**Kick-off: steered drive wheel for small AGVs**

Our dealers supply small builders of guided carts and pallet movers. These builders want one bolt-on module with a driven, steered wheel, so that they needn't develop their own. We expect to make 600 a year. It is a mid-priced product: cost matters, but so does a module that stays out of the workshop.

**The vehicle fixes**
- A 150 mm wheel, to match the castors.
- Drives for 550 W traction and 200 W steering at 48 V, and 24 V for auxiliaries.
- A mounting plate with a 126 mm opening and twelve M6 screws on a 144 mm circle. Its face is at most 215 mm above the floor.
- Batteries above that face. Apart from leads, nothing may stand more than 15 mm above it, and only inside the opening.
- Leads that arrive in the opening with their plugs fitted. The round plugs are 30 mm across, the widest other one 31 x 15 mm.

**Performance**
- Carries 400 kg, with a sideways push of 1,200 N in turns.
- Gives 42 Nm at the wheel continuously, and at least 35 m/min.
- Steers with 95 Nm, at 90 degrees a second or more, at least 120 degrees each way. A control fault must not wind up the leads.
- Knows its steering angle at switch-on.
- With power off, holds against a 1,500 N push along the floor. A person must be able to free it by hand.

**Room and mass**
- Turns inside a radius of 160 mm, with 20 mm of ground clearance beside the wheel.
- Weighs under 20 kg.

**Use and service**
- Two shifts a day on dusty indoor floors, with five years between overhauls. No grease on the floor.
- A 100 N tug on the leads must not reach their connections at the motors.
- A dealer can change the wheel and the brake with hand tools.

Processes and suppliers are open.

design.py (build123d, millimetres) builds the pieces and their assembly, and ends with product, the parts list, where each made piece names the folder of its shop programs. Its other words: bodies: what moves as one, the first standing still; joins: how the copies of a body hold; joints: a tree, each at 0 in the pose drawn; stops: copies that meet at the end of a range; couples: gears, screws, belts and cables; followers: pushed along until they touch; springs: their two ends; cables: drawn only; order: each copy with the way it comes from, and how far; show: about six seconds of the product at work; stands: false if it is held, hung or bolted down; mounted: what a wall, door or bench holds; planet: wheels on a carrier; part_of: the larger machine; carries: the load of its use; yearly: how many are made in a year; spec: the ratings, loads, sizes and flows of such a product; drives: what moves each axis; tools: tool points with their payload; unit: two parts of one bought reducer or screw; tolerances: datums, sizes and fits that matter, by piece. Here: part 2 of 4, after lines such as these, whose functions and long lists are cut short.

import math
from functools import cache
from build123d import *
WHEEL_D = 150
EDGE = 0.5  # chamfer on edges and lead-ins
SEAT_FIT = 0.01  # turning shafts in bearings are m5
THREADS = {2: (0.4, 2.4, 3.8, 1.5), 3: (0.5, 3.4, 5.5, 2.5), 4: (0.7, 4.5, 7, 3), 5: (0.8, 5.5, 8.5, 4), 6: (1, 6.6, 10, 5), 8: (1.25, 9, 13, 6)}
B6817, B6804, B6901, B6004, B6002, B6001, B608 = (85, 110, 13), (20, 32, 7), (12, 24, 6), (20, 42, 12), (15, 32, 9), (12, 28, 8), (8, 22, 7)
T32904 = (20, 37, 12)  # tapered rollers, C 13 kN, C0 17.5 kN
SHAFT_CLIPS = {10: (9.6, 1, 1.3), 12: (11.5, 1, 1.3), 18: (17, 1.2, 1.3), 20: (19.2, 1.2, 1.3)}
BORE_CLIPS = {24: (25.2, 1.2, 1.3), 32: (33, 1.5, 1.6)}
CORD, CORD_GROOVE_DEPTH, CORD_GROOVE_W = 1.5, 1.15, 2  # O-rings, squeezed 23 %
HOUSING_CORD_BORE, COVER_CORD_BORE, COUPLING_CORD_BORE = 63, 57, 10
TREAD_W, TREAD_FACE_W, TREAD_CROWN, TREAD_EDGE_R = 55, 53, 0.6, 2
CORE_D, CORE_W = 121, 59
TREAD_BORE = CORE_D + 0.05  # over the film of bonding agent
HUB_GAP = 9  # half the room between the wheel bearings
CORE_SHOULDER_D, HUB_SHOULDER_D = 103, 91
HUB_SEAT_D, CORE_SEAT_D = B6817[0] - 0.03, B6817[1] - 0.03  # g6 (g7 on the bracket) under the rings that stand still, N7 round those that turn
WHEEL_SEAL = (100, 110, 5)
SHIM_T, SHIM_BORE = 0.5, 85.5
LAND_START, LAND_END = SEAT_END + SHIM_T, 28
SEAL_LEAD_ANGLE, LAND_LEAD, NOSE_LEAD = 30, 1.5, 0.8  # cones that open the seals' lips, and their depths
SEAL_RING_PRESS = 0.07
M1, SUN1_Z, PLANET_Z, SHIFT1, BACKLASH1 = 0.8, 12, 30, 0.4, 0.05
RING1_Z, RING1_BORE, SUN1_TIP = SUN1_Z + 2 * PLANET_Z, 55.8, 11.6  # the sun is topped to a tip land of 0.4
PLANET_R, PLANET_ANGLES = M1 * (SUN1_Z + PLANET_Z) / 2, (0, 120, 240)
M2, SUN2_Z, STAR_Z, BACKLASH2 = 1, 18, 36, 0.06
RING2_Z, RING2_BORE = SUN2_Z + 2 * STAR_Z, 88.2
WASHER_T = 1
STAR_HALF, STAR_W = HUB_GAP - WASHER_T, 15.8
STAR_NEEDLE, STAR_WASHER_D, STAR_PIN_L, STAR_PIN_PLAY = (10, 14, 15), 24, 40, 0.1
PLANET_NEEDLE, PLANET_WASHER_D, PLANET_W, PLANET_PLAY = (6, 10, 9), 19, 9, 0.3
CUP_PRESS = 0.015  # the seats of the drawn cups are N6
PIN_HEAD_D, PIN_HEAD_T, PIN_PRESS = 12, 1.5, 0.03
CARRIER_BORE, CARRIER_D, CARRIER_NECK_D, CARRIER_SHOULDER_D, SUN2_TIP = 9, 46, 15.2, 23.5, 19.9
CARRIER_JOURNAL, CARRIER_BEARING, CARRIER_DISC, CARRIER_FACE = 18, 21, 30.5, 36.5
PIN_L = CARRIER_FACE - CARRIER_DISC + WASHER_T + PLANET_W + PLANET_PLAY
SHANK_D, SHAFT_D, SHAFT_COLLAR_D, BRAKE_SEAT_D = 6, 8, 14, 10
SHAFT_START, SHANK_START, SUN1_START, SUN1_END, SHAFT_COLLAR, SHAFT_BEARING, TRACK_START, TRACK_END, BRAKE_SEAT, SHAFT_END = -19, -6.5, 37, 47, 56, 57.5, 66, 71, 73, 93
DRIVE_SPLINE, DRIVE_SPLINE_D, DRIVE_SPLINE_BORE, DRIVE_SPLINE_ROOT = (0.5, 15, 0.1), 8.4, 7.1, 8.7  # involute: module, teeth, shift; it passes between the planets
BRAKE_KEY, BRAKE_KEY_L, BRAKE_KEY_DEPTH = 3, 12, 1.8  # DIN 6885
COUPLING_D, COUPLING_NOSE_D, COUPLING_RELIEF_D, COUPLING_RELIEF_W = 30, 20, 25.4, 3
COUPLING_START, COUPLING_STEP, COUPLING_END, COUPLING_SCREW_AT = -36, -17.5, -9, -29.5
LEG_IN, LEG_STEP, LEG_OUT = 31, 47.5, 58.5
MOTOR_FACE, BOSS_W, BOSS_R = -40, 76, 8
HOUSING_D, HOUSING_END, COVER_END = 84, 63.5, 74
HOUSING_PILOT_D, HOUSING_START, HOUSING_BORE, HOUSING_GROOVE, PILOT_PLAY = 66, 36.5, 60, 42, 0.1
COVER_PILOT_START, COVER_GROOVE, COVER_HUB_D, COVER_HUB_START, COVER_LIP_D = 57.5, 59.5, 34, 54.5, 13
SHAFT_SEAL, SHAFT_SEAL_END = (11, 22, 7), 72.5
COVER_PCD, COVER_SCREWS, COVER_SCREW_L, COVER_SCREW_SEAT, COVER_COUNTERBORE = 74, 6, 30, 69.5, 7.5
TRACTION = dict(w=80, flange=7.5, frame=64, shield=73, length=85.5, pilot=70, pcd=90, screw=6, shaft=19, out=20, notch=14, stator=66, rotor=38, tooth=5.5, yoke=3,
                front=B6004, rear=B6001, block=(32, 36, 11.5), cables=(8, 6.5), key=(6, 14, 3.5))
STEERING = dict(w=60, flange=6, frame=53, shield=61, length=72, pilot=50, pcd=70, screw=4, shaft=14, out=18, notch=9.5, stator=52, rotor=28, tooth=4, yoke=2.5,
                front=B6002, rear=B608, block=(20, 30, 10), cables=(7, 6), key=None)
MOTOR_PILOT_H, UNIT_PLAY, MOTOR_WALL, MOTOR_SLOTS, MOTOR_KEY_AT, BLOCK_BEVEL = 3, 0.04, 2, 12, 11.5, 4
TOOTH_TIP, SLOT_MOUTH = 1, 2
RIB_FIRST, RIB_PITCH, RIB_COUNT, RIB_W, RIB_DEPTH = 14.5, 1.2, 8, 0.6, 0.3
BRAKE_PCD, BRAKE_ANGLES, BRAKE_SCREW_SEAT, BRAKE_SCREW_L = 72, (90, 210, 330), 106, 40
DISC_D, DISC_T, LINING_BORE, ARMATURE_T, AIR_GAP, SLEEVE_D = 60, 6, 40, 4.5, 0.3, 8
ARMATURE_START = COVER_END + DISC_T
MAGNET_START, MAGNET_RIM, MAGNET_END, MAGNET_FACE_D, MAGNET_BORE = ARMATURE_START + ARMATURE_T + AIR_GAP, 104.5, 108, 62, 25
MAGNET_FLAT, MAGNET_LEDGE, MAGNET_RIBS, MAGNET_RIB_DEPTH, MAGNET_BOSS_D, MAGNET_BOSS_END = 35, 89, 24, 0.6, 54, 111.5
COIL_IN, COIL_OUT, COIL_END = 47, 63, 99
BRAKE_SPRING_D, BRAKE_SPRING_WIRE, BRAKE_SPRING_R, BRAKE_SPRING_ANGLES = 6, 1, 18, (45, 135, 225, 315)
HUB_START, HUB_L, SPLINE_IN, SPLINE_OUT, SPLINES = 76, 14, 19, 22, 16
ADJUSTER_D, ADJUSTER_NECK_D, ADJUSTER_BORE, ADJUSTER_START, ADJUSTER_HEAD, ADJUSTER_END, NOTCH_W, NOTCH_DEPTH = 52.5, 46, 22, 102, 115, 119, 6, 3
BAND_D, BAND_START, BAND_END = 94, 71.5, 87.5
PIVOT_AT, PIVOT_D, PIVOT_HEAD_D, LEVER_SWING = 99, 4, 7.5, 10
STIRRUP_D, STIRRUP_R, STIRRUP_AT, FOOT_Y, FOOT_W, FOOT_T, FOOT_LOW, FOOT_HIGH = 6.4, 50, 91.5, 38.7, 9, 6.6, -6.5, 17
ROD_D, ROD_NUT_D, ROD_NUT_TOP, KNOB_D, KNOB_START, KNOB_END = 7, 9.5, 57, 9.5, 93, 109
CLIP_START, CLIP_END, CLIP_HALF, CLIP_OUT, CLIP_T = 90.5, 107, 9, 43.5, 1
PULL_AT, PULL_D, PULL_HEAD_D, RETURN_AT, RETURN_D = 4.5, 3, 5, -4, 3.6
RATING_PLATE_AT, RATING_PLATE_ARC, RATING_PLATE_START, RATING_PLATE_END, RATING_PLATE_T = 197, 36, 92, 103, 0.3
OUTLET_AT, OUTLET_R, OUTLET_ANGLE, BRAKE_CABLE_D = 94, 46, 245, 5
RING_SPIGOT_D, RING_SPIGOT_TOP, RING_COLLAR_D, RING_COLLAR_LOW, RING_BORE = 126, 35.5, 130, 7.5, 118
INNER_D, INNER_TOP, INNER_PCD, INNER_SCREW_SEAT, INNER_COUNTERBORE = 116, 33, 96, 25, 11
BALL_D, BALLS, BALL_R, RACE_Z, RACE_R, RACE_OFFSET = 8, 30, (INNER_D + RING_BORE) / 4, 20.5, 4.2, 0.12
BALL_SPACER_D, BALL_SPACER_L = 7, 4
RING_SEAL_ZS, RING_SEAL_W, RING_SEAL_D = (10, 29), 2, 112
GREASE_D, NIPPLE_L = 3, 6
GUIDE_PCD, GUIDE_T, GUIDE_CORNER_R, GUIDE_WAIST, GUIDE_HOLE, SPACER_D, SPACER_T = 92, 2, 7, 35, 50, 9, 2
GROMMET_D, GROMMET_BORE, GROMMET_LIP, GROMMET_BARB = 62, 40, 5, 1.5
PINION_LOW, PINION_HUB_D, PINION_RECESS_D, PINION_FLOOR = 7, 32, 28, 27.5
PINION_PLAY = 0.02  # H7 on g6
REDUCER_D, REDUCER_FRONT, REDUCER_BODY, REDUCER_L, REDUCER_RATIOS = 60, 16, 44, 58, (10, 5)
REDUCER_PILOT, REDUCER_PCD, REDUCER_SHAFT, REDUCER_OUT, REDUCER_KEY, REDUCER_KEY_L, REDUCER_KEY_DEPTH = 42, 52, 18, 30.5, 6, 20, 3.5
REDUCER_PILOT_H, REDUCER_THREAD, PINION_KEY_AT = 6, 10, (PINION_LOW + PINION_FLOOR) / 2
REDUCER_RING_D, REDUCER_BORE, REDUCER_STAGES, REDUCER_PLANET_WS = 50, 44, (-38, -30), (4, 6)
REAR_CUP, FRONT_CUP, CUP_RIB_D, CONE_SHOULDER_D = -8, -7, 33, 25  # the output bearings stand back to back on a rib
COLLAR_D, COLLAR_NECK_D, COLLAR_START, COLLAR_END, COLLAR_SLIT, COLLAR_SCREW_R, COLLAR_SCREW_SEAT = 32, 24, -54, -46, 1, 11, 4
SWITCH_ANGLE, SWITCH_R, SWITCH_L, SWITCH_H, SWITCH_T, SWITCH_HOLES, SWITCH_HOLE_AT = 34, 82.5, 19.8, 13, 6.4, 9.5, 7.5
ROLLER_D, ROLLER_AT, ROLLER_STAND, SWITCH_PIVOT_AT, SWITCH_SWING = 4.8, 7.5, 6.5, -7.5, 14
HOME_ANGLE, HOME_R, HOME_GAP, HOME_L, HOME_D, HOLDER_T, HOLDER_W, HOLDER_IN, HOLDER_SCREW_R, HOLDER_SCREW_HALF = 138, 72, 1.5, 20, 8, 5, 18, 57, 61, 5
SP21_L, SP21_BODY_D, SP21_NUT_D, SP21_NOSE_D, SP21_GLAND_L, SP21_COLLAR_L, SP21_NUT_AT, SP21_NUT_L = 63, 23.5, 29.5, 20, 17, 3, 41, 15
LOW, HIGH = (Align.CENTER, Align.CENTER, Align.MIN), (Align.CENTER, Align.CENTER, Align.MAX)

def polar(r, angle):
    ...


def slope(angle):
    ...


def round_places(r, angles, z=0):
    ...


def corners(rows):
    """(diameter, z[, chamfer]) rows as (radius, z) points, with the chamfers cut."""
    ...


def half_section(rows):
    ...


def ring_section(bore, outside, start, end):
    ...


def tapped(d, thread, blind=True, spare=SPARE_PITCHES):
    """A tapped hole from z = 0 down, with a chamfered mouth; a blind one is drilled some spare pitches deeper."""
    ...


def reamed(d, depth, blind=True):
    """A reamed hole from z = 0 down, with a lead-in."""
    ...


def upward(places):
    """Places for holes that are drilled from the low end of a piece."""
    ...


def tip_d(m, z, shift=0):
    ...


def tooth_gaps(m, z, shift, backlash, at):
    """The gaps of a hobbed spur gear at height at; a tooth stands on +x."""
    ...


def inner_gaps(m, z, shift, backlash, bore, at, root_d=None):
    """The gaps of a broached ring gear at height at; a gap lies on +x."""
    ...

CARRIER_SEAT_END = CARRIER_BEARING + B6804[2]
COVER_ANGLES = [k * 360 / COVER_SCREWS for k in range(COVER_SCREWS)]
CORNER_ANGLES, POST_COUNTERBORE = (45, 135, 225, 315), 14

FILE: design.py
def make_wheel_shim():
    """Cut from sheets of 0.3 to 1.2, and picked for an end play of 0.02 to 0.12 in the wheel bearings"""
    with BuildPart() as shim:
        revolve(ring_section(SHIM_BORE, HUB_SHOULDER_D, 0, SHIM_T), Axis.Z)
    return shim.part


SEAL_RING_BORE = HUB_SHOULDER_D - SEAL_RING_PRESS
WHEEL_LAND = [(WHEEL_SEAL[0] - 2 * LAND_LEAD, LAND_START), (WHEEL_SEAL[0], LAND_START + LAND_LEAD / slope(SEAL_LEAD_ANGLE)), (WHEEL_SEAL[0], LAND_END)]
SEAL_RING = [(SEAL_RING_BORE, LAND_START), *WHEEL_LAND, (SEAL_RING_BORE, LAND_END, EDGE)]


def make_seal_ring():
    """A wheel seal's land, hardened and plunge ground; pressed onto the bracket's or the flange's shoulder, and changed when it is worn"""
    with BuildPart() as ring:
        revolve(half_section(SEAL_RING), Axis.Z)
    return ring.part


def core_half(side):
    return [(RING2_BORE, side * STAR_HALF, EDGE), (CORE_SHOULDER_D, side * STAR_HALF), (CORE_SHOULDER_D, side * HUB_GAP), (CORE_SEAT_D, side * HUB_GAP),
            (CORE_SEAT_D, side * CORE_W / 2, 0.8), (CORE_D, side * CORE_W / 2, EDGE)]


WHEEL_CORE = core_half(-1) + core_half(1)[::-1]


def make_wheel_core():
    """The output ring gear; its rim is knurled under the tread."""
    with BuildPart() as core:
        revolve(half_section(WHEEL_CORE), Axis.Z)
        extrude(inner_gaps(M2, RING2_Z, 0, BACKLASH2, RING2_BORE, 0), HUB_GAP, both=True, mode=Mode.SUBTRACT)
    return core.part


def tread_section():
    shoulder = WHEEL_D / 2 - TREAD_CROWN
    with BuildSketch(Plane.XZ) as section:
        with BuildLine():
            Polyline((shoulder, TREAD_FACE_W / 2), (TREAD_BORE / 2, TREAD_W / 2), (TREAD_BORE / 2, -TREAD_W / 2), (shoulder, -TREAD_FACE_W / 2))
            ThreePointArc((shoulder, -TREAD_FACE_W / 2), (WHEEL_D / 2, 0), (shoulder, TREAD_FACE_W / 2))
        make_face()
        fillet(section.vertices().group_by(Axis.X)[-1], TREAD_EDGE_R)
    return section.sketch


def make_tread():
    # Polyurethane of 92 Shore A, which gives 0.8 under 4 kN. A caster blasts the core's knurled rim, coats it with bonding agent and pours the tread over size;
    # the shop turns it true. The bond bears 0.1 MPa at the brake's 140 Nm. A worn tread is turned off and cast again.
    with BuildPart() as tread:
        revolve(tread_section(), Axis.Z)
    return tread.part


GEAR_HOUSING = [(RING1_BORE, HOUSING_START, EDGE), (HOUSING_PILOT_D - PILOT_PLAY, HOUSING_START, EDGE), (HOUSING_PILOT_D - PILOT_PLAY, LEG_STEP), (HOUSING_D, LEG_STEP, 0.3),
                (HOUSING_D, HOUSING_END, EDGE), (HOUSING_BORE, HOUSING_END, 0.8), (HOUSING_BORE, LEG_STEP), (RING1_BORE, LEG_STEP, EDGE)]


def cord_groove(bore, at):
    return ring_section(bore - 2 * CORD_GROOVE_DEPTH, bore, at, at + CORD_GROOVE_W)


def make_gear_housing():
    """The first stage's fixed ring gear."""
    with BuildPart() as housing:
        revolve(half_section(GEAR_HOUSING), Axis.Z)
        revolve(cord_groove(HOUSING_PILOT_D, HOUSING_GROOVE), Axis.Z, mode=Mode.SUBTRACT)
        with Locations(round_places(COVER_PCD / 2, COVER_ANGLES, HOUSING_END)):
            Hole(THREADS[4][1] / 2)
        extrude(inner_gaps(M1, RING1_Z, -SHIFT1, BACKLASH1, RING1_BORE, HOUSING_START - 1), HOUSING_END - HOUSING_START, mode=Mode.SUBTRACT)
    return housing.part


SHAFT_BEARING_END = SHAFT_BEARING + B6901[2]
GEAR_COVER = [(B6901[1], COVER_HUB_START, EDGE), (COVER_HUB_D, COVER_HUB_START, EDGE), (COVER_HUB_D, COVER_PILOT_START), (HOUSING_BORE - PILOT_PLAY, COVER_PILOT_START, EDGE),
              (HOUSING_BORE - PILOT_PLAY, HOUSING_END), (HOUSING_D, HOUSING_END, EDGE), (HOUSING_D, COVER_END, EDGE), (COVER_LIP_D, COVER_END), (COVER_LIP_D, SHAFT_SEAL_END),
              (SHAFT_SEAL[1], SHAFT_SEAL_END), (SHAFT_SEAL[1], SHAFT_BEARING_END, 0.3), (B6901[1], SHAFT_BEARING_END)]


def make_gear_cover():
    """Holds the input shaft; its outer face is the brake's friction face, three M4 on 72, and is masked from the nickel."""
    with BuildPart() as cover:
        revolve(half_section(GEAR_COVER), Axis.Z)
        revolve(cord_groove(HOUSING_BORE, COVER_GROOVE), Axis.Z, mode=Mode.SUBTRACT)
        revolve(ring_section(0, BORE_CLIPS[24][0], SHAFT_BEARING - BORE_CLIPS[24][2], SHAFT_BEARING), Axis.Z, mode=Mode.SUBTRACT)
        with Locations(round_places(COVER_PCD / 2, COVER_ANGLES, COVER_END)):
            CounterBoreHole(THREADS[4][1] / 2, COVER_COUNTERBORE / 2, COVER_END - COVER_SCREW_SEAT)
        with Locations(round_places(BRAKE_PCD / 2, BRAKE_ANGLES, COVER_END)):
            add(tapped(4, COVER_END - HOUSING_END, blind=False), mode=Mode.SUBTRACT)
    return cover.part


JOURNAL_D, TRACK_D = B6901[0] + SEAT_FIT, SHAFT_SEAL[0]
SHANK, SUN1_BLANK = [(DRIVE_SPLINE_D, COUPLING_END), (SHANK_D, SHANK_START), (SHANK_D, SUN1_START)], [(SUN1_TIP, SUN1_START, EDGE), (SUN1_TIP, SUN1_END)]
INPUT_SHAFT = [(0, SHAFT_START), (DRIVE_SPLINE_D, SHAFT_START, 0.8), *SHANK, *SUN1_BLANK,
               (SHAFT_D, SUN1_END), (SHAFT_D, SHAFT_COLLAR), (SHAFT_COLLAR_D, SHAFT_COLLAR), (SHAFT_COLLAR_D, SHAFT_BEARING), (JOURNAL_D, SHAFT_BEARING), (JOURNAL_D, TRACK_START - EDGE),
               (TRACK_D, TRACK_START), (TRACK_D, TRACK_END), (BRAKE_SEAT_D, BRAKE_SEAT), (BRAKE_SEAT_D, SHAFT_END, EDGE), (0, SHAFT_END)]
SHAFT_GROOVES = [(B6901[0], SHAFT_BEARING_END), (BRAKE_SEAT_D, HUB_START - SHAFT_CLIPS[BRAKE_SEAT_D][2]), (BRAKE_SEAT_D, HUB_START + HUB_L)]  # seat, start
BRAKE_KEY_AT = HUB_START + HUB_L / 2


def hexagon(flats):
    with BuildSketch() as sketch:
        RegularPolygon(flats / 2, 6, major_radius=False)
    return sketch.sketch


def key_seat(w, length, d, depth, at):
    """The floor of a keyseat on the +x side of a shaft."""
    with BuildSketch(Plane.YZ.offset(d / 2 - depth)) as sketch:
        with Locations((0, at)):
            SlotOverall(length, w, rotation=90)
    return sketch.sketch


def make_input_shaft():
    """From the coupling through the carrier to the brake, with a spline and the first sun cut on it.
    It steps down 12, 11, 10, so that the bearing clears the seal's track, and the seal's lip the grooves and the keyseat"""
    with BuildPart() as shaft:
        revolve(half_section(INPUT_SHAFT), Axis.Z)
        for seat, at in SHAFT_GROOVES:
            revolve(ring_section(SHAFT_CLIPS[seat][0], SHAFT_COLLAR_D, at, at + SHAFT_CLIPS[seat][2]), Axis.Z, mode=Mode.SUBTRACT)
        extrude(tooth_gaps(*DRIVE_SPLINE, BACKLASH1, SHAFT_START - 1), SHANK_START - SHAFT_START + 1, mode=Mode.SUBTRACT)
        extrude(key_seat(BRAKE_KEY, BRAKE_KEY_L, BRAKE_SEAT_D, BRAKE_KEY_DEPTH, BRAKE_KEY_AT), BRAKE_KEY, mode=Mode.SUBTRACT)
        extrude(tooth_gaps(M1, SUN1_Z, SHIFT1, BACKLASH1, SUN1_START - 1), SUN1_END - SUN1_START + 2, mode=Mode.SUBTRACT)
    return shaft.part


COUPLING_FLOOR = MOTOR_FACE + TRACTION["out"]
COUPLING_CORD_D, COUPLING_CORD_SEAT = COUPLING_CORD_BORE + 2 * CORD, COUPLING_FLOOR + CORD_GROOVE_DEPTH
COUPLING_LAND = [(COUPLING_NOSE_D, COUPLING_STEP), (COUPLING_NOSE_D, COUPLING_END - NOSE_LEAD / slope(SEAL_LEAD_ANGLE)), (COUPLING_NOSE_D - 2 * NOSE_LEAD, COUPLING_END)]
COUPLING = [(TRACTION["shaft"], COUPLING_START, EDGE), (COUPLING_D, COUPLING_START, EDGE), (COUPLING_D, COUPLING_STEP, EDGE), *COUPLING_LAND, (DRIVE_SPLINE_BORE, COUPLING_END, 0.8),
            (DRIVE_SPLINE_BORE, COUPLING_CORD_SEAT), (COUPLING_CORD_D, COUPLING_CORD_SEAT), (COUPLING_CORD_D, COUPLING_FLOOR), (TRACTION["shaft"], COUPLING_FLOOR)]
COUPLING_KEYWAY = TRACTION["shaft"] / 2 + 2.8  # DIN 6885


def make_coupling():
    """Keyed on the motor's shaft; its hardened nose is the seal's land outside and the input shaft's spline inside (22 MPa at peak torque).
    An O-ring on the motor shaft's end closes the spline against the grease"""
    with BuildPart() as coupling:
        revolve(half_section(COUPLING), Axis.Z)
        revolve(ring_section(0, COUPLING_RELIEF_D, COUPLING_FLOOR - COUPLING_RELIEF_W, COUPLING_FLOOR), Axis.Z, mode=Mode.SUBTRACT)
        with Locations((0, 0, COUPLING_START)):
            Box(COUPLING_KEYWAY, TRACTION["key"][0], COUPLING_FLOOR - COUPLING_START - 1, align=(Align.MIN, Align.CENTER, Align.MIN), mode=Mode.SUBTRACT)
        extrude(inner_gaps(*DRIVE_SPLINE, 0, DRIVE_SPLINE_BORE, COUPLING_FLOOR, DRIVE_SPLINE_ROOT), COUPLING_END - COUPLING_FLOOR, mode=Mode.SUBTRACT)
        with Locations(Plane.XZ * Pos(0, COUPLING_SCREW_AT)):
            Cylinder(2, COUPLING_D, align=LOW, mode=Mode.SUBTRACT)
    return coupling.part


CARRIER = [(CARRIER_BORE, -STAR_HALF), (SUN2_TIP, -STAR_HALF, EDGE), (SUN2_TIP, STAR_HALF), (CARRIER_NECK_D, STAR_HALF), (CARRIER_NECK_D, CARRIER_JOURNAL),
           (B6804[0] + SEAT_FIT, CARRIER_JOURNAL, EDGE), (B6804[0] + SEAT_FIT, CARRIER_SEAT_END), (CARRIER_SHOULDER_D, CARRIER_SEAT_END), (CARRIER_SHOULDER_D, CARRIER_DISC),
           (CARRIER_D, CARRIER_DISC, EDGE), (CARRIER_D, CARRIER_FACE, EDGE), (CARRIER_BORE, CARRIER_FACE, 0.8)]


def make_carrier():
    """Carries the first stage's planets, and is the second stage's hollow sun"""
    with BuildPart() as carrier:
        revolve(half_section(CARRIER), Axis.Z)
        revolve(ring_section(SHAFT_CLIPS[20][0], CARRIER_SHOULDER_D, CARRIER_BEARING - SHAFT_CLIPS[20][2], CARRIER_BEARING), Axis.Z, mode=Mode.SUBTRACT)
        with Locations(round_places(PLANET_R, PLANET_ANGLES, CARRIER_FACE)):
            add(reamed(PLANET_NEEDLE[0] - PIN_PRESS, CARRIER_FACE - CARRIER_DISC, blind=False), mode=Mode.SUBTRACT)
        extrude(tooth_gaps(M2, SUN2_Z, 0, BACKLASH2, 0), STAR_HALF + 1, both=True, mode=Mode.SUBTRACT)
    return carrier.part


def gear_blank(bore, tip, width):
    return [(bore, 0, 0.3), (tip, 0, EDGE), (tip, width, EDGE), (bore, width, 0.3)]


PLANET = gear_blank(PLANET_NEEDLE[1] - CUP_PRESS, tip_d(M1, PLANET_Z, -SHIFT1), PLANET_W)
STAR_GEAR = gear_blank(STAR_NEEDLE[1] - CUP_PRESS, tip_d(M2, STAR_Z), STAR_W)
PLANET_PIN = [(0, -PIN_L), (PLANET_NEEDLE[0], -PIN_L, EDGE), (PLANET_NEEDLE[0], 0), (PIN_HEAD_D, 0), (PIN_HEAD_D, PIN_HEAD_T, 0.3), (0, PIN_HEAD_T)]


def make_planet():
    with BuildPart() as gear:
        revolve(half_section(PLANET), Axis.Z)
        extrude(tooth_gaps(M1, PLANET_Z, -SHIFT1, BACKLASH1, -1), PLANET_W + 2, mode=Mode.SUBTRACT)
    return gear.part


def make_star_gear():
    with BuildPart() as gear:
        revolve(half_section(STAR_GEAR), Axis.Z)
        extrude(tooth_gaps(M2, STAR_Z, 0, BACKLASH2, -1), STAR_W + 2, mode=Mode.SUBTRACT)
    return gear.part


def make_planet_pin():
    with BuildPart() as pin:
        revolve(half_section(PLANET_PIN), Axis.Z)
    return pin.part


# ======== Standard parts

def turned(rows):
    with BuildPart() as part:
        revolve(half_section(rows), Axis.Z)
    return part.part


def sleeve(bore, outside, length):
    return turned([(bore, 0), (outside, 0), (outside, length), (bore, length)])


@cache
def make_cap_screw(d, length):
    """ISO 4762"""
    _, _, head, key = THREADS[d]
    with BuildPart() as screw:
        revolve(half_section([(0, -length), (d, -length, 0.12 * d), (d, 0), (head, 0), (head, d, 0.1 * d), (0, d)]), Axis.Z)
        extrude(Pos(0, 0, d) * hexagon(key), -0.55 * d, mode=Mode.SUBTRACT)
    return screw.part


def make_set_screw(d=4, length=5, key=2):
    """ISO 4026"""
    with BuildPart() as screw:
        revolve(half_section([(0, -length), (d, -length, 0.12 * d), (d, 0), (0, 0)]), Axis.Z)
        extrude(hexagon(key), -key, mode=Mode.SUBTRACT)
    return screw.part


def make_thin_nut(d=HOME_D, flats=13, height=4):
    """ISO 4035"""
    with BuildPart() as nut:
        extrude(hexagon(flats), height)
        Hole(d / 2)
    return nut.part


def make_dowel(d, length):
    return turned([(0, 0), (d, 0, 0.1 * d), (d, length, 0.1 * d), (0, length)])


def make_key(w, length):
    """DIN 6885 A, to lie on a keyseat's floor at x = 0."""
    with BuildPart() as key:
        extrude(key_seat(w, length, 0, 0, 0), w)
    return key.part


def ball_track(size, play):
    """The inner ring's land with its raceway, from z = 0 up."""
    bore, outside, w = size
    land, floor = bore + 0.32 * (outside - bore) + play, bore + 0.2 * (outside - bore) + play
    return [(land, 0.28 * w), (floor, 0.4 * w), (floor, 0.6 * w), (land, 0.72 * w)]


def make_inner_race(size):
    bore, _, w = size
    track = ball_track(size, 0)
    return turned([(bore, 0, 0.3), (track[0][0], 0), *track, (track[0][0], w), (bore, w, 0.3)])


def make_outer_race(size):
    """With both seals, and the ball row as one ring that runs in the inner raceway"""
    bore, outside, w = size
    track, land = ball_track(size, 0.2), outside - 0.3 * (outside - bore)
    return turned([(track[0][0], 0.3), (land, 0.3), (land, 0), (outside, 0, 0.3), (outside, w, 0.3), (land, w), (land, w - 0.3), (track[0][0], w - 0.3), *track[::-1]])


def make_unit_bearing(size):
    """A whole bearing inside a motor or reducer."""
    bore, outside, w = size
    a, b = bore + 0.3 * (outside - bore), outside - 0.3 * (outside - bore)
    return turned([(bore + 0.06, 0), (a, 0), (a, 0.5), (b, 0.5), (b, 0), (outside, 0), (outside, w), (b, w), (b, w - 0.5), (a, w - 0.5), (a, w), (bore + 0.06, w)])


def make_taper_bearing(size):
    """A whole tapered roller bearing inside the reducer; its cup's back lies on z = 0, and its cone's back on the far side."""
    bore, outside, w = size
    at = lambda share: bore + share * (outside - bore)
    return turned([(bore + 0.06, 0), (at(0.2), 0), (at(0.25), 1), (at(0.6), 1), (at(0.6), 0), (outside, 0), (outside, 0.75 * w), (at(0.88), 0.75 * w), (at(0.75), w - 1), (at(0.45), w - 1), (at(0.45), w),
                   (bore + 0.06, w)])


def make_needle_bearing(size):
    """A drawn cup is a little over size until it is pressed in; its N6 seat closes the needles' circle to F8."""
    bore, outside, w = size[0] + 0.07, size[1] + 0.03, size[2]
    return turned([(bore, 0), (outside, 0, 0.3), (outside, w, 0.3), (bore, w)])


def make_thrust_washer(bore, outside):
    return sleeve(bore + 0.1, outside, WASHER_T)


def make_lip_seal(size):
    """Its back lies on z = 0; its rubber case is 0.2 over size, and its lip 0.6 under."""
    shaft, outside, w = size
    return turned([(shaft + 1, 0), (outside + 0.2, 0, 0.4), (outside + 0.2, w), (outside - 2.4, w), (outside - 2.4, 1.2), (shaft + 3, 1.2), (shaft + 3, w - 0.5), (shaft + 1, w - 0.5), (shaft - 0.6, w - 1.5)])


def make_ring_seal():
    return turned([(RING_SEAL_D, 0), (INNER_D, 0), (RING_BORE + 0.8, 1.2), (RING_BORE + 0.8, 1.8), (INNER_D, RING_SEAL_W), (RING_SEAL_D, RING_SEAL_W)])


def make_o_ring(bore):
    with BuildPart() as ring:
        Torus((bore + CORD) / 2, CORD / 2)
    return ring.part


def make_circlip(inner, outer, t, lug_r):
    with BuildPart() as clip:
        with BuildSketch():
            Circle(outer / 2)
            Circle(inner / 2, mode=Mode.SUBTRACT)
            width = (outer - inner) / 2
            with Locations((lug_r, width), (lug_r, -width)):
                Circle(0.6 * width)
                Circle(0.25 * width, mode=Mode.SUBTRACT)
            Rectangle(outer, 0.6 * width, align=(Align.MIN, Align.CENTER), mode=Mode.SUBTRACT)
        extrude(amount=t)
    return clip.part


def make_shaft_circlip(d):
    """DIN 471"""
    groove, t, _ = SHAFT_CLIPS[d]
    return make_circlip(groove, groove + 3.6 + d / 12, t, groove / 2 + 1.6)


def make_bore_circlip(d):
    """DIN 472"""
    groove, t, _ = BORE_CLIPS[d]
    return make_circlip(groove - 3.6 - d / 12, groove, t, groove / 2 - 3)


def make_snap_ring(inner, t, width):
    """Has no lugs, so that a turning ring and a standing one fit beside one thin bearing."""
    with BuildPart() as ring:
        revolve(ring_section(inner, inner + 2 * width, 0, t), Axis.Z, revolution_arc=345)
    return ring.part


def make_ball():
    with BuildPart() as ball:
        Sphere(BALL_D / 2)
    return ball.part


def make_ball_spacer():
    return turned([(0, -BALL_SPACER_L / 2), (BALL_SPACER_D, -BALL_SPACER_L / 2, 0.3), (BALL_SPACER_D, BALL_SPACER_L / 2, 0.3), (0, BALL_SPACER_L / 2)])


def make_grease_nipple():
    """Flush funnel type, M6."""
    return turned([(1.5, -NIPPLE_L), (6, -NIPPLE_L, EDGE), (6, 0), (4.5, 0), (1.5, -1.5)])


def make_grommet():
    with BuildPart() as grommet:
        with BuildSketch(Plane.XZ) as section:
            with BuildLine():
                Polyline(*corners([(GROMMET_BORE, -GROMMET_LIP), (GUIDE_HOLE - 1, -GROMMET_LIP), (GUIDE_HOLE + 2 * GROMMET_BARB, -1), (GUIDE_HOLE + 2 * GROMMET_BARB, 0), (GUIDE_HOLE, 0),
                                   (GUIDE_HOLE, GUIDE_T), (GROMMET_D, GUIDE_T), (GROMMET_D, GUIDE_T + GROMMET_LIP), (GROMMET_BORE, GUIDE_T + GROMMET_LIP)]), close=True)
            make_face()
            fillet(section.vertices().group_by(Axis.Y)[-1], GROMMET_LIP - 0.5)
            fillet(section.vertices().group_by(Axis.Y)[0].sort_by(Axis.X)[0], GROMMET_LIP - 2)
        revolve(axis=Axis.Z)
    return grommet.part


# ======== Servo motors, bought; the cable block stands on +y

def motor_outline(m):
    """A square with scalloped corners for the mounting screws."""
    half = m["w"] / 2
    with BuildSketch() as sketch:
        Rectangle(m["w"], m["w"])
        with GridLocations(m["w"], m["w"], 2, 2):
            RectangleRounded(2 * m["notch"], 2 * m["notch"], m["notch"] / 2, mode=Mode.SUBTRACT)
        fillet([v for v in sketch.vertices() if max(abs(v.X), abs(v.Y)) > half - 0.01], m["notch"] / 5)
    return sketch.sketch


def motor_stack(m):
    """Where the laminations start and end."""
    return -m["frame"] + 8, -m["front"][2] - 9


def make_motor_front(m):
    bore, outside, w = m["front"]
    with BuildPart() as shield:
        with BuildSketch():
            RectangleRounded(m["w"], m["w"], 3)
        extrude(amount=-m["flange"])
        revolve(half_section([(0, -w - 1), (outside + 6, -w - 1), (outside + 6, 0), (m["pilot"] - UNIT_PLAY, 0), (m["pilot"] - UNIT_PLAY, MOTOR_PILOT_H, EDGE), (0, MOTOR_PILOT_H)]), Axis.Z)
        with Locations((0, 0, -1)):
            Cylinder(outside / 2, w, align=HIGH, mode=Mode.SUBTRACT)
        Hole(bore / 2 + 0.5)
        with Locations(round_places(m["pcd"] / 2, CORNER_ANGLES)):
            Hole(THREADS[m["screw"]][1] / 2)
    return shield.part


def make_motor_frame(m):
    with BuildPart() as frame:
        with BuildSketch(Plane.XY.offset(-m["flange"])):
            add(motor_outline(m))
            Circle(m["stator"] / 2, mode=Mode.SUBTRACT)
            if m is TRACTION:
                with Locations([(x * m["w"] / 2, y * (RIB_FIRST + k * RIB_PITCH)) for x in (-1, 1) for y in (-1, 1) for k in range(RIB_COUNT)]):
                    Rectangle(2 * RIB_DEPTH, RIB_W, mode=Mode.SUBTRACT)
        extrude(amount=m["flange"] - m["frame"])
    return frame.part


def make_motor_rear(m):
    with BuildPart() as shield:
        extrude(Pos(0, 0, -m["frame"]) * motor_outline(m), m["frame"] - m["shield"])
        chamfer(shield.edges().filter_by(Plane.XY), 0.3)
        Hole(m["rear"][1] / 2)
    return shield.part


def block_ports(m):
    """Where the power and the encoder cable leave the block."""
    length, width, height = m["block"]
    return [(side * width / 6, m["w"] / 2 + height / 2, length + 1.5 - m["length"]) for side in (-1, 1)]


def make_motor_cap(m):
    length, width, height = m["block"]
    top, back = m["w"] / 2, 1.5 - m["length"]
    with BuildPart() as block:
        with BuildSketch(Plane.XY.offset(back)):
            Polygon((-width / 2, top), (width / 2, top), (width / 2, top + 0.7 * height), (width / 2 - 7, top + height), (7 - width / 2, top + height), (-width / 2, top + 0.7 * height), align=None)
        extrude(amount=length)
        for side in (1, -1):
            split(bisect_by=Plane((side * width / 2, 0, back + 6), z_dir=(side, 0, -1)), keep=Keep.BOTTOM)
        split(bisect_by=Plane((0, top + height, back + BLOCK_BEVEL), z_dir=(0, 1, -1)), keep=Keep.BOTTOM)
        for (x, y, z), d in zip(block_ports(m), m["cables"]):
            with Locations((x, y, z)):
                Cylinder(d / 2 + 0.2, 6, align=HIGH, mode=Mode.SUBTRACT)
        screws = [(side * (width / 2 - 3.8), top + 0.6 * height, back + at) for side in (1, -1) for at in ((9.5, 22) if m is TRACTION else (9.5,))]
        with Locations([Location(p, (-90, 0, 0)) for p in screws]):
            Cylinder(2.9, height, align=LOW, mode=Mode.SUBTRACT)
            Cylinder(2.3, 1.6, align=LOW)
            Cylinder(1, height, align=LOW, mode=Mode.SUBTRACT)
    with BuildPart() as cap:
        extrude(Pos(0, 0, -m["shield"]) * motor_outline(m), m["shield"] - m["length"])
        fillet(cap.edges().group_by(Axis.Z)[0], 1)
        with Locations((0, 0, -m["shield"])):
            Cylinder(m["stator"] / 2, m["length"] - m["shield"] - MOTOR_WALL, align=HIGH, mode=Mode.SUBTRACT)
        add(block.part)
    return cap.part


def motor_slots(m):
    """The room for the winding, between parallel teeth, their tips and the yoke"""
    with BuildSketch(Plane.XY.offset(motor_stack(m)[0])) as slots:
        Circle(m["stator"] / 2 - m["yoke"])
        Circle((m["rotor"] + 1) / 2 + TOOTH_TIP, mode=Mode.SUBTRACT)
        with PolarLocations(m["stator"] / 4, MOTOR_SLOTS, start_angle=180 / MOTOR_SLOTS):
            Rectangle(m["stator"] / 2, m["tooth"], mode=Mode.SUBTRACT)
    return slots.sketch


def make_motor_stator(m):
    start, end = motor_stack(m)
    with BuildPart() as stator:
        revolve(ring_section(m["rotor"] + 1, m["stator"], start, end), Axis.Z)
        extrude(motor_slots(m), end - start, mode=Mode.SUBTRACT)
        with BuildSketch(Plane.XY.offset(start)):  # the slots' mouths
            with PolarLocations(m["rotor"] / 2, MOTOR_SLOTS):
                Rectangle(4 * TOOTH_TIP, SLOT_MOUTH)
        extrude(amount=end - start, mode=Mode.SUBTRACT)
    return stator.part


def make_motor_winding(m):
    start, end = motor_stack(m)
    with BuildPart() as winding:
        extrude(motor_slots(m), end - start)
        for a, b in ((start, start - 6), (end, end + 6)):
            revolve(half_section([(m["rotor"] + 3, a), (m["stator"] - 3, a), (m["stator"] - 3, b, 2), (m["rotor"] + 3, b, 2)]), Axis.Z)
    return winding.part


def make_motor_rotor(m):
    """Shaft, magnets and the encoder's disc."""
    start, end = motor_stack(m)
    front, rear, disc = m["front"][0], m["rear"][0], -m["shield"] - 2
    with BuildPart() as rotor:
        revolve(half_section([(0, disc - 1), (m["rotor"], disc - 1), (m["rotor"], disc), (rear, disc), (rear, -m["frame"]), (rear + 4, -m["frame"]), (rear + 4, start), (m["rotor"], start),
                              (m["rotor"], end), (front + 4, end), (front + 4, -m["front"][2] - 1), (front, -m["front"][2] - 1), (front, MOTOR_PILOT_H),
                              (m["shaft"], MOTOR_PILOT_H), (m["shaft"], m["out"], EDGE), (0, m["out"])]), Axis.Z)
        if m["key"]:
            extrude(key_seat(m["key"][0], m["key"][1], m["shaft"], m["key"][2], MOTOR_KEY_AT), m["key"][0], mode=Mode.SUBTRACT)
    return rotor.part


def make_motor_encoder(m):
    """The encoder's board, on three posts, with its read head and line driver."""
    level = -m["shield"] - 5
    with BuildPart() as board:
        revolve(ring_section(0, m["stator"] - 6, level - 1.6, level), Axis.Z)
        with Locations(round_places(m["stator"] / 2 - 6, (30, 150, 270), level)):
            Cylinder(2, 5, align=LOW)
        with Locations((m["rotor"] / 3, 0, level)):
            Box(6, 6, 1.5, align=LOW)
        with Locations((0, 0, level - 1.6), (0, m["stator"] / 4, level - 1.6)):
            Box(10, 6, 1.8, align=HIGH)
    return board.part


# ======== Steering reducer, bought; its teeth are not drawn

# The pinion's tooth force is 1.3 kN rated and 2.5 kN peak. The output bearings' load centres lie 17.4 apart, the front one 19.5 below the teeth's middle,
# so that it takes 2.7 and 5.4 kN.
REAR_CONE, FRONT_CONE = REAR_CUP - T32904[2], FRONT_CUP + T32904[2]
COLLAR_SCREW = Location((COLLAR_SCREW_R, COLLAR_SCREW_SEAT, (COLLAR_START + COLLAR_END) / 2), (-90, 0, 0))

def make_reducer_front():
    with BuildPart() as front:
        revolve(half_section([(T32904[1], REAR_CONE), (REDUCER_BORE, REAR_CONE), (REDUCER_BORE, -REDUCER_FRONT), (REDUCER_D, -REDUCER_FRONT, 0.3), (REDUCER_D, 0, EDGE), (REDUCER_PILOT - UNIT_PLAY, 0),
                              (REDUCER_PILOT - UNIT_PLAY, REDUCER_PILOT_H, EDGE), (CONE_SHOULDER_D + 1, REDUCER_PILOT_H), (CONE_SHOULDER_D + 1, FRONT_CONE + 0.2), (T32904[1], FRONT_CONE + 0.2),
                              (T32904[1], FRONT_CUP), (CUP_RIB_D, FRONT_CUP), (CUP_RIB_D, REAR_CUP), (T32904[1], REAR_CUP)]), Axis.Z)
        with Locations(round_places(REDUCER_PCD / 2, (0, 90, 180, 270))):
            add(tapped(5, REDUCER_THREAD), mode=Mode.SUBTRACT)
    return front.part


def make_reducer_ring():
    """With a track for each stage's planets between thrust rings."""
    with BuildPart() as ring:
        revolve(half_section([(REDUCER_BORE, -REDUCER_BODY), (REDUCER_D, -REDUCER_BODY), (REDUCER_D, -REDUCER_FRONT, 0.3), (REDUCER_BORE, -REDUCER_FRONT)]), Axis.Z)
        for start, width in zip(REDUCER_STAGES, REDUCER_PLANET_WS):
            revolve(ring_section(0, REDUCER_RING_D, start - 0.15, start + width + 0.15), Axis.Z, mode=Mode.SUBTRACT)
    return ring.part


def make_reducer_adapter():
    with BuildPart() as adapter:
        with BuildSketch(Plane.XY.offset(-REDUCER_L)):
            RectangleRounded(REDUCER_D, REDUCER_D, 3)
        extrude(amount=REDUCER_L - REDUCER_BODY)
        Hole(COLLAR_NECK_D / 2 + 0.05)
        with Locations((0, 0, COLLAR_END + EDGE)):
            Cylinder(COLLAR_D / 2 + 1.5, REDUCER_L, align=HIGH, mode=Mode.SUBTRACT)
        with Locations(COLLAR_SCREW):  # the way for the key
            Cylinder(3.5, REDUCER_D, align=LOW, mode=Mode.SUBTRACT)
        with Locations((0, 0, -REDUCER_L)):
            Cylinder(STEERING["pilot"] / 2, MOTOR_PILOT_H + EDGE, align=LOW, mode=Mode.SUBTRACT)
        with Locations(upward(round_places(STEERING["pcd"] / 2, CORNER_ANGLES, -REDUCER_L))):
            add(tapped(4, REDUCER_L - REDUCER_BODY, blind=False), mode=Mode.SUBTRACT)
    return adapter.part


def reducer_sun(stage):
    return REDUCER_RING_D / (REDUCER_RATIOS[stage] - 1)


def make_reducer_input():
    """The clamp hub for the motor's shaft, and the first sun."""
    floor, top = STEERING["out"] - REDUCER_L, REDUCER_STAGES[0] + REDUCER_PLANET_WS[0]
    with BuildPart() as hub:
        revolve(half_section([(STEERING["shaft"], COLLAR_START, EDGE), (COLLAR_D, COLLAR_START), (COLLAR_D, COLLAR_END), (COLLAR_NECK_D, COLLAR_END), (COLLAR_NECK_D, REDUCER_STAGES[0] - EDGE),
                              (reducer_sun(0) - 0.3, REDUCER_STAGES[0] - EDGE), (reducer_sun(0) - 0.3, top), (0, top), (0, floor), (STEERING["shaft"], floor)]), Axis.Z)
        with Locations((0, 0, COLLAR_START)):
            Box(COLLAR_D, COLLAR_SLIT, floor - COLLAR_START - 1, align=(Align.MIN, Align.CENTER, Align.MIN), mode=Mode.SUBTRACT)
        with Locations(COLLAR_SCREW):
            Cylinder(3, COLLAR_D, align=LOW, mode=Mode.SUBTRACT)
            Cylinder(THREADS[3][1] / 2, COLLAR_SCREW_SEAT, align=HIGH, mode=Mode.SUBTRACT)
            Cylinder(1.5, COLLAR_D, align=HIGH, mode=Mode.SUBTRACT)
    return hub.part


def reducer_carrier(stage, rows):
    """Three planets, their pins and their carrier, which ends in rows."""
    sun, width = reducer_sun(stage), REDUCER_PLANET_WS[stage]
    top = REDUCER_STAGES[stage] + width
    with BuildPart() as carrier:
        revolve(half_section([(0, top + EDGE), (REDUCER_RING_D - 8, top + EDGE), (REDUCER_RING_D - 8, top + 3.5), *rows]), Axis.Z)
        with Locations(round_places((sun + REDUCER_RING_D) / 4, PLANET_ANGLES, REDUCER_STAGES[stage])):
            Cylinder((REDUCER_RING_D - sun) / 4 - 0.1, width, align=LOW)
            Cylinder(3, width + 1, align=LOW)
    return carrier.part


def make_reducer_middle():
    sun, top = reducer_sun(1) - 0.3, REDUCER_STAGES[1] + REDUCER_PLANET_WS[1]
    return reducer_carrier(0, [(sun, REDUCER_STAGES[1] - EDGE), (sun, top), (0, top)])


def make_reducer_output():
    """With the nut that preloads its bearings, on which the pinion stops."""
    groove, _, groove_w = SHAFT_CLIPS[REDUCER_SHAFT]
    seat = REDUCER_SHAFT - PINION_PLAY
    with BuildPart() as output:
        add(reducer_carrier(1, [(CONE_SHOULDER_D, REAR_CONE - EDGE), (CONE_SHOULDER_D, REAR_CONE), (T32904[0], REAR_CONE), (T32904[0], FRONT_CONE), (CONE_SHOULDER_D, FRONT_CONE),
                                (CONE_SHOULDER_D, PINION_LOW), (seat, PINION_LOW), (seat, REDUCER_OUT, EDGE), (0, REDUCER_OUT)]))
        revolve(ring_section(groove, T32904[0], PINION_FLOOR, PINION_FLOOR + groove_w), Axis.Z, mode=Mode.SUBTRACT)
        extrude(key_seat(REDUCER_KEY, REDUCER_KEY_L, REDUCER_SHAFT, REDUCER_KEY_DEPTH, PINION_KEY_AT), REDUCER_KEY, mode=Mode.SUBTRACT)
    return output.part


# ======== Spring-applied brake, bought

PULL_PLACES = [(side * FOOT_Y, PULL_AT) for side in (1, -1)]
SWING = math.radians(LEVER_SWING)
SWING_STOP = PIVOT_AT + FOOT_W / 2 / math.cos(SWING) + CLIP_HALF * math.tan(SWING)
PULL_HEAD_AT = PIVOT_AT + FOOT_W / 2 / math.cos(SWING) + (PULL_AT + PULL_HEAD_D / 2) * math.tan(SWING) - AIR_GAP  # the lever's free play is about 1


def splines(play):
    with BuildSketch() as sketch:
        Circle(SPLINE_IN / 2 + play)
        with PolarLocations(SPLINE_IN / 2, SPLINES):
            Rectangle(SPLINE_OUT - SPLINE_IN + 2 * play, 2 + 2 * play)
    return sketch.sketch


def make_brake_hub():
    with BuildPart() as hub:
        extrude(Pos(0, 0, HUB_START) * splines(0), HUB_L)
        Cylinder(BRAKE_SEAT_D / 2, SHAFT_END, align=LOW, mode=Mode.SUBTRACT)
        Box(BRAKE_SEAT_D / 2 + 1.4, BRAKE_KEY, 2 * SHAFT_END, align=(Align.MIN, Align.CENTER, Align.CENTER), mode=Mode.SUBTRACT)
    return hub.part


def make_brake_disc():
    with BuildPart() as disc:
        revolve(half_section([(0, COVER_END + 1), (LINING_BORE, COVER_END + 1), (LINING_BORE, COVER_END), (DISC_D, COVER_END), (DISC_D, ARMATURE_START), (LINING_BORE, ARMATURE_START),
                              (LINING_BORE, ARMATURE_START - 1), (SPLINE_OUT + 5, ARMATURE_START - 1), (SPLINE_OUT + 5, MAGNET_START - 1), (0, MAGNET_START - 1)]), Axis.Z)
        extrude(splines(0.05), MAGNET_START, mode=Mode.SUBTRACT)
    return disc.part


def make_brake_armature():
    """With the hand release's two pull bolts."""
    with BuildPart() as armature:
        revolve(ring_section(SPLINE_OUT + 7, HOUSING_D - 1, ARMATURE_START, ARMATURE_START + ARMATURE_T), Axis.Z)
        with Locations(round_places(BRAKE_PCD / 2, BRAKE_ANGLES, ARMATURE_START)):
            Hole(SLEEVE_D / 2 + 0.05)
        with Locations([(*p, PULL_HEAD_AT) for p in PULL_PLACES]):
            Cylinder(PULL_D / 2, PULL_HEAD_AT - ARMATURE_START, align=HIGH)
            Cylinder(PULL_HEAD_D / 2, 1.8, align=LOW)
    return armature.part


def make_brake_magnet():
    """The body, with its three sleeves, the rating plate, the cable outlet and the hand release's clips and pivots."""
    with BuildPart() as clip:
        with BuildSketch(Plane.YZ.offset(MAGNET_FLAT)):
            with Locations((0, (CLIP_START + CLIP_END) / 2)):
                Rectangle(2 * CLIP_HALF, CLIP_END - CLIP_START)
        extrude(amount=CLIP_OUT - MAGNET_FLAT)
        with Locations((MAGNET_FLAT, CLIP_T - CLIP_HALF, CLIP_START)):
            Box(CLIP_OUT - CLIP_T - MAGNET_FLAT, 2 * CLIP_HALF, CLIP_END - CLIP_START, align=Align.MIN, mode=Mode.SUBTRACT)
        with Locations((MAGNET_FLAT, CLIP_HALF - CLIP_T, CLIP_START)):  # the lip that the lever rests against
            Box(CLIP_OUT - MAGNET_FLAT, CLIP_T, PIVOT_AT - FOOT_W / 2 - CLIP_START, align=Align.MIN)
        with Locations((MAGNET_FLAT, CLIP_HALF - CLIP_T, SWING_STOP)):  # the lip that ends its swing
            Box(CLIP_OUT - MAGNET_FLAT, CLIP_T, CLIP_END - SWING_STOP, align=Align.MIN)
        with Locations(Plane.YZ.offset(MAGNET_FLAT) * Pos(0, PIVOT_AT)):
            add(turned([(0, 0), (PIVOT_D, 0), (PIVOT_D, CLIP_OUT - MAGNET_FLAT), (PIVOT_HEAD_D, CLIP_OUT - MAGNET_FLAT), (PIVOT_HEAD_D, CLIP_OUT - MAGNET_FLAT + 1.6, 0.8), (0, CLIP_OUT - MAGNET_FLAT + 1.6)]))
    with BuildPart() as flute:  # between the cast ribs of its face
        extrude(half_section([(MAGNET_FACE_D - 3, MAGNET_END + 0.1), (MAGNET_FACE_D, MAGNET_END - MAGNET_RIB_DEPTH), (HOUSING_D, MAGNET_RIM - MAGNET_RIB_DEPTH), (HOUSING_D, MAGNET_END + 0.1)]), 0.8, both=True)
    with BuildPart() as magnet:
        revolve(half_section([(MAGNET_BORE, MAGNET_START), (HOUSING_D, MAGNET_START), (HOUSING_D, MAGNET_RIM, 1), (MAGNET_FACE_D, MAGNET_END), (MAGNET_BOSS_D + 2, MAGNET_END),
                              (MAGNET_BOSS_D, MAGNET_BOSS_END, EDGE), (ADJUSTER_NECK_D, MAGNET_BOSS_END), (ADJUSTER_NECK_D, ADJUSTER_START - 1), (MAGNET_BORE, ADJUSTER_START - 1)]), Axis.Z)
        with PolarLocations(0, MAGNET_RIBS, start_angle=180 / MAGNET_RIBS):
            add(flute.part, mode=Mode.SUBTRACT)
        revolve(ring_section(COIL_IN, COIL_OUT, MAGNET_START, COIL_END), Axis.Z, mode=Mode.SUBTRACT)
        for side in (1, -1):
            with Locations((side * (MAGNET_FLAT + HOUSING_D / 2), -CLIP_HALF - 1.5, MAGNET_LEDGE)):
                Box(HOUSING_D, HOUSING_D, HOUSING_D, align=(Align.CENTER, Align.MIN, Align.MIN), mode=Mode.SUBTRACT)
        revolve(ring_section(HOUSING_D - 1, HOUSING_D + 2 * RATING_PLATE_T, RATING_PLATE_START, RATING_PLATE_END).rotate(Axis.Z, RATING_PLATE_AT), Axis.Z, RATING_PLATE_ARC)
        add(clip.part)
        add(clip.part.mirror(Plane.YZ))
        with Locations(round_places(BRAKE_PCD / 2, BRAKE_ANGLES, COVER_END)):
            Cylinder(SLEEVE_D / 2, BRAKE_SCREW_SEAT - COVER_END, align=LOW)
        with Locations(round_places(BRAKE_PCD / 2, BRAKE_ANGLES, MAGNET_END)):
            CounterBoreHole(THREADS[4][1] / 2, SLEEVE_D / 2 + 1, MAGNET_END - BRAKE_SCREW_SEAT)
        with Locations(round_places(BRAKE_SPRING_R, BRAKE_SPRING_ANGLES, MAGNET_START)):
            Cylinder(BRAKE_SPRING_D / 2 + 0.3, ADJUSTER_START - MAGNET_START, align=LOW, mode=Mode.SUBTRACT)
        with Locations([(*p, MAGNET_START) for p in PULL_PLACES]):
            Cylinder(PULL_D / 2 + 0.2, MAGNET_LEDGE - MAGNET_START, align=LOW, mode=Mode.SUBTRACT)
        with Locations(Rot(0, 0, OUTLET_ANGLE) * Pos(OUTLET_R, 0, OUTLET_AT)):
            with Locations((-5, 4)):
                Box(5, 10, 12)
            Cylinder(4.6, 5, rotation=(-90, 0, 0), align=LOW)
            Sphere(4.6, rotation=(90, 0, 0))
            Cylinder(BRAKE_CABLE_D / 2 + 0.2, 6, rotation=(-90, 0, 0), align=LOW, mode=Mode.SUBTRACT)
    return magnet.part


def make_brake_coil():
    return turned([(COIL_IN, MAGNET_START + 1), (COIL_OUT, MAGNET_START + 1), (COIL_OUT, COIL_END), (COIL_IN, COIL_END)])


def make_brake_spring():
    return sleeve(BRAKE_SPRING_D - 2 * BRAKE_SPRING_WIRE, BRAKE_SPRING_D, ADJUSTER_START - ARMATURE_START - ARMATURE_T)


def make_return_spring():
    return sleeve(RETURN_D - 0.8, RETURN_D, PIVOT_AT - FOOT_W / 2 - MAGNET_LEDGE)


def make_brake_adjuster():
    """Threaded in the body; sets the springs' preload."""
    with BuildPart() as ring:
        revolve(half_section([(ADJUSTER_BORE, ADJUSTER_START), (ADJUSTER_NECK_D, ADJUSTER_START), (ADJUSTER_NECK_D, ADJUSTER_HEAD), (ADJUSTER_D, ADJUSTER_HEAD, EDGE),
                              (ADJUSTER_D, ADJUSTER_END, EDGE), (ADJUSTER_BORE, ADJUSTER_END, EDGE)]), Axis.Z)
        with BuildSketch(Plane.XY.offset(ADJUSTER_HEAD)):
            with PolarLocations(ADJUSTER_D / 2, 4):
                Rectangle(2 * NOTCH_DEPTH, NOTCH_W)
        extrude(amount=ADJUSTER_END - ADJUSTER_HEAD, mode=Mode.SUBTRACT)
    return ring.part


def make_dust_band():
    """Made under size, so that it is stretched over the gap."""
    middle, bore = (BAND_START + BAND_END) / 2, HOUSING_D - 2
    return turned([(bore, BAND_START), (BAND_D, BAND_START, 1.8), (BAND_D, middle - 0.4), (BAND_D + 0.8, middle), (BAND_D, middle + 0.4), (BAND_D, BAND_END, 1.8), (bore, BAND_END),
                   (bore, BAND_END - 2), (BAND_D - 4, BAND_END - 2), (BAND_D - 4, BAND_START + 2), (bore, BAND_START + 2)])


def make_brake_lever():
    """A cranked stirrup with flattened feet, and the rod that is screwed into its nut."""
    knee = Vector(*polar(STIRRUP_R, 50), STIRRUP_AT)
    foot = Vector(FOOT_Y, FOOT_HIGH - 1, PIVOT_AT)
    with BuildLine() as path:
        Spline(foot, knee, tangents=((0, 1, 0), (*polar(1, 140), 0)))
        ThreePointArc(knee, (*polar(STIRRUP_R, 70), STIRRUP_AT), (0, STIRRUP_R, STIRRUP_AT))
    with BuildPart() as lever:
        with BuildSketch(Plane(foot, z_dir=(0, 1, 0))):
            Circle(STIRRUP_D / 2)
        sweep(path=path.line)
        with BuildSketch(Plane.XZ.offset(-FOOT_HIGH)):
            with Locations((FOOT_Y, PIVOT_AT)):
                RectangleRounded(FOOT_T, FOOT_W, 1)
        extrude(amount=FOOT_HIGH - FOOT_LOW)
        with Locations(Plane.YZ * Pos(0, PIVOT_AT)):
            Cylinder(PIVOT_D / 2 + 0.05, 2 * HOUSING_D, mode=Mode.SUBTRACT)
        with BuildSketch():
            with Locations(PULL_PLACES[0]):
                Rectangle(PULL_D + 0.4, PULL_D + 1.9)
        extrude(amount=ADJUSTER_END, mode=Mode.SUBTRACT)
        mirror(about=Plane.YZ)
        nut = STIRRUP_R - STIRRUP_D / 2 - 0.3
        with Locations(Location((0, 0, STIRRUP_AT), (-90, 0, 0))):
            add(turned([(0, nut), (ROD_NUT_D - 2, nut), (ROD_NUT_D - 2, STIRRUP_R), (ROD_NUT_D, STIRRUP_R + 1), (ROD_NUT_D, ROD_NUT_TOP, EDGE), (ROD_D, ROD_NUT_TOP), (ROD_D, KNOB_START), (ROD_D + 1, KNOB_START),
                        (KNOB_D, KNOB_END - 3), (KNOB_D + 1, KNOB_END - 3), (KNOB_D + 1, KNOB_END, 1), (0, KNOB_END)]))
    return lever.part


# ======== Sensors, bought

SWITCH_PIVOT, SWITCH_ROLLER = Vector(-1.6, SWITCH_PIVOT_AT), Vector(-ROLLER_STAND, ROLLER_AT)


def make_switch_body():
    """Sealed subminiature switch; its actuator side lies on x = 0."""
    with BuildPart() as body:
        with BuildSketch():
            RectangleRounded(SWITCH_H, SWITCH_L, 0.8, align=(Align.MIN, Align.CENTER))
            with Locations([(SWITCH_HOLE_AT, y * SWITCH_HOLES / 2) for y in (-1, 1)]):
                Circle(THREADS[2][1] / 2, mode=Mode.SUBTRACT)
        extrude(amount=SWITCH_T / 2, both=True)
        with Locations([SWITCH_PIVOT + (0.2, 0, z * (SWITCH_T / 2 - 0.5)) for z in (-1, 1)]):
            Box(2.8, 2.8, 1)
        with Locations(SWITCH_PIVOT):
            Cylinder(0.6, SWITCH_T)
    return body.part


def make_switch_lever():
    reach = SWITCH_ROLLER - SWITCH_PIVOT
    with BuildPart() as lever:
        with BuildSketch():
            with Locations(SWITCH_PIVOT + reach / 2):
                Rectangle(reach.length, 0.8, rotation=math.degrees(math.atan2(reach.Y, reach.X)))
            with Locations(SWITCH_ROLLER):
                Circle(ROLLER_D / 2)
            with Locations(SWITCH_PIVOT + (0.8, -0.8)):  # the heel that it rests on
                Rectangle(1.6, 1.6)
            with Locations(SWITCH_PIVOT):
                Circle(1.2)
                Circle(0.63, mode=Mode.SUBTRACT)
        extrude(amount=SWITCH_T / 2 - 1.1, both=True)
    return lever.part


def make_home_sensor():
    return turned([(0, -HOME_L), (HOME_D, -HOME_L, 1), (HOME_D, 0, 0.3), (0, 0)])


# ======== Harness, bought; a plug's cable enters at z = 0

def make_round_plug():
    """SP21 cable plug: body with spanner flats and keyed nose."""
    with BuildPart() as plug:
        revolve(half_section([(0, SP21_NUT_AT), (9, SP21_NUT_AT), (9, 1), (SP21_NOSE_D, 1), (SP21_NOSE_D, SP21_GLAND_L), (SP21_BODY_D, SP21_GLAND_L, EDGE), (SP21_BODY_D, SP21_NUT_AT + 4), (SP21_NOSE_D, SP21_NUT_AT + 4), (SP21_NOSE_D, SP21_L),
                              (SP21_NOSE_D - 3, SP21_L), (SP21_NOSE_D - 3, SP21_L - 8), (0, SP21_L - 8)]), Axis.Z)
        with Locations([(0, y * SP21_BODY_D / 2, SP21_GLAND_L + 11) for y in (-1, 1)]):
            Box(SP21_BODY_D, 2.5, 11, mode=Mode.SUBTRACT)
        with Locations([Rot(0, 0, a) * Pos(SP21_NOSE_D / 2, 0, SP21_L) for a in (0, 110, 250)]):
            Box(1.5, 2.5, 7, align=HIGH, mode=Mode.SUBTRACT)
    return plug.part


def make_plug_pins(count, d):
    with BuildPart() as pins:
        with Locations((0, 0, SP21_L - 8)):
            with PolarLocations(4 + count / 8, count, start_angle=45):
                Cylinder(d / 2, 6.5, align=LOW)
    return pins.part


def make_plug_nut():
    with BuildPart() as nut:
        revolve(half_section([(SP21_BODY_D, SP21_NUT_AT), (SP21_NUT_D - 2, SP21_NUT_AT, 1), (SP21_NUT_D - 2, SP21_NUT_AT + SP21_NUT_L, EDGE), (SP21_BODY_D, SP21_NUT_AT + SP21_NUT_L)]), Axis.Z)
        with BuildSketch(Plane.XY.offset(SP21_NUT_AT + 1)):
            with PolarLocations(SP21_NUT_D / 2 - 1, 8):
                RectangleRounded(2, 4.5, 0.7)
        extrude(amount=SP21_NUT_L - 4)
    return nut.part


def make_plug_gland():
    with BuildPart() as gland:
        revolve(half_section([(9, 0), (SP21_NUT_D - 1, 0, 4), (SP21_NUT_D - 1, SP21_GLAND_L, 1), (SP21_NOSE_D, SP21_GLAND_L), (SP21_NOSE_D, 1), (9, 1)]), Axis.Z)
        extrude(hexagon(SP21_NUT_D - 3.5), SP21_GLAND_L, mode=Mode.INTERSECT)
        revolve(half_section([(SP21_NOSE_D, SP21_GLAND_L - SP21_COLLAR_L), (SP21_NUT_D - 0.5, SP21_GLAND_L - SP21_COLLAR_L), (SP21_NUT_D - 0.5, SP21_GLAND_L, 0.6), (SP21_NOSE_D, SP21_GLAND_L)]), Axis.Z)
    return gland.part


def make_hooded_plug():
    """Nine-pin D-sub in its hood."""
    with BuildPart() as plug:
        with BuildSketch():
            RectangleRounded(16, 14, 2)
        with BuildSketch(Plane.XY.offset(14)):
            RectangleRounded(31, 15, 2)
        loft()
        extrude(plug.faces().sort_by(Axis.Z)[-1], 12)
        with BuildSketch(Plane.XY.offset(26)):
            Trapezoid(18, 8.4, 80)
            Trapezoid(16.6, 7.2, 80, mode=Mode.SUBTRACT)
        extrude(amount=5)
    return plug.part
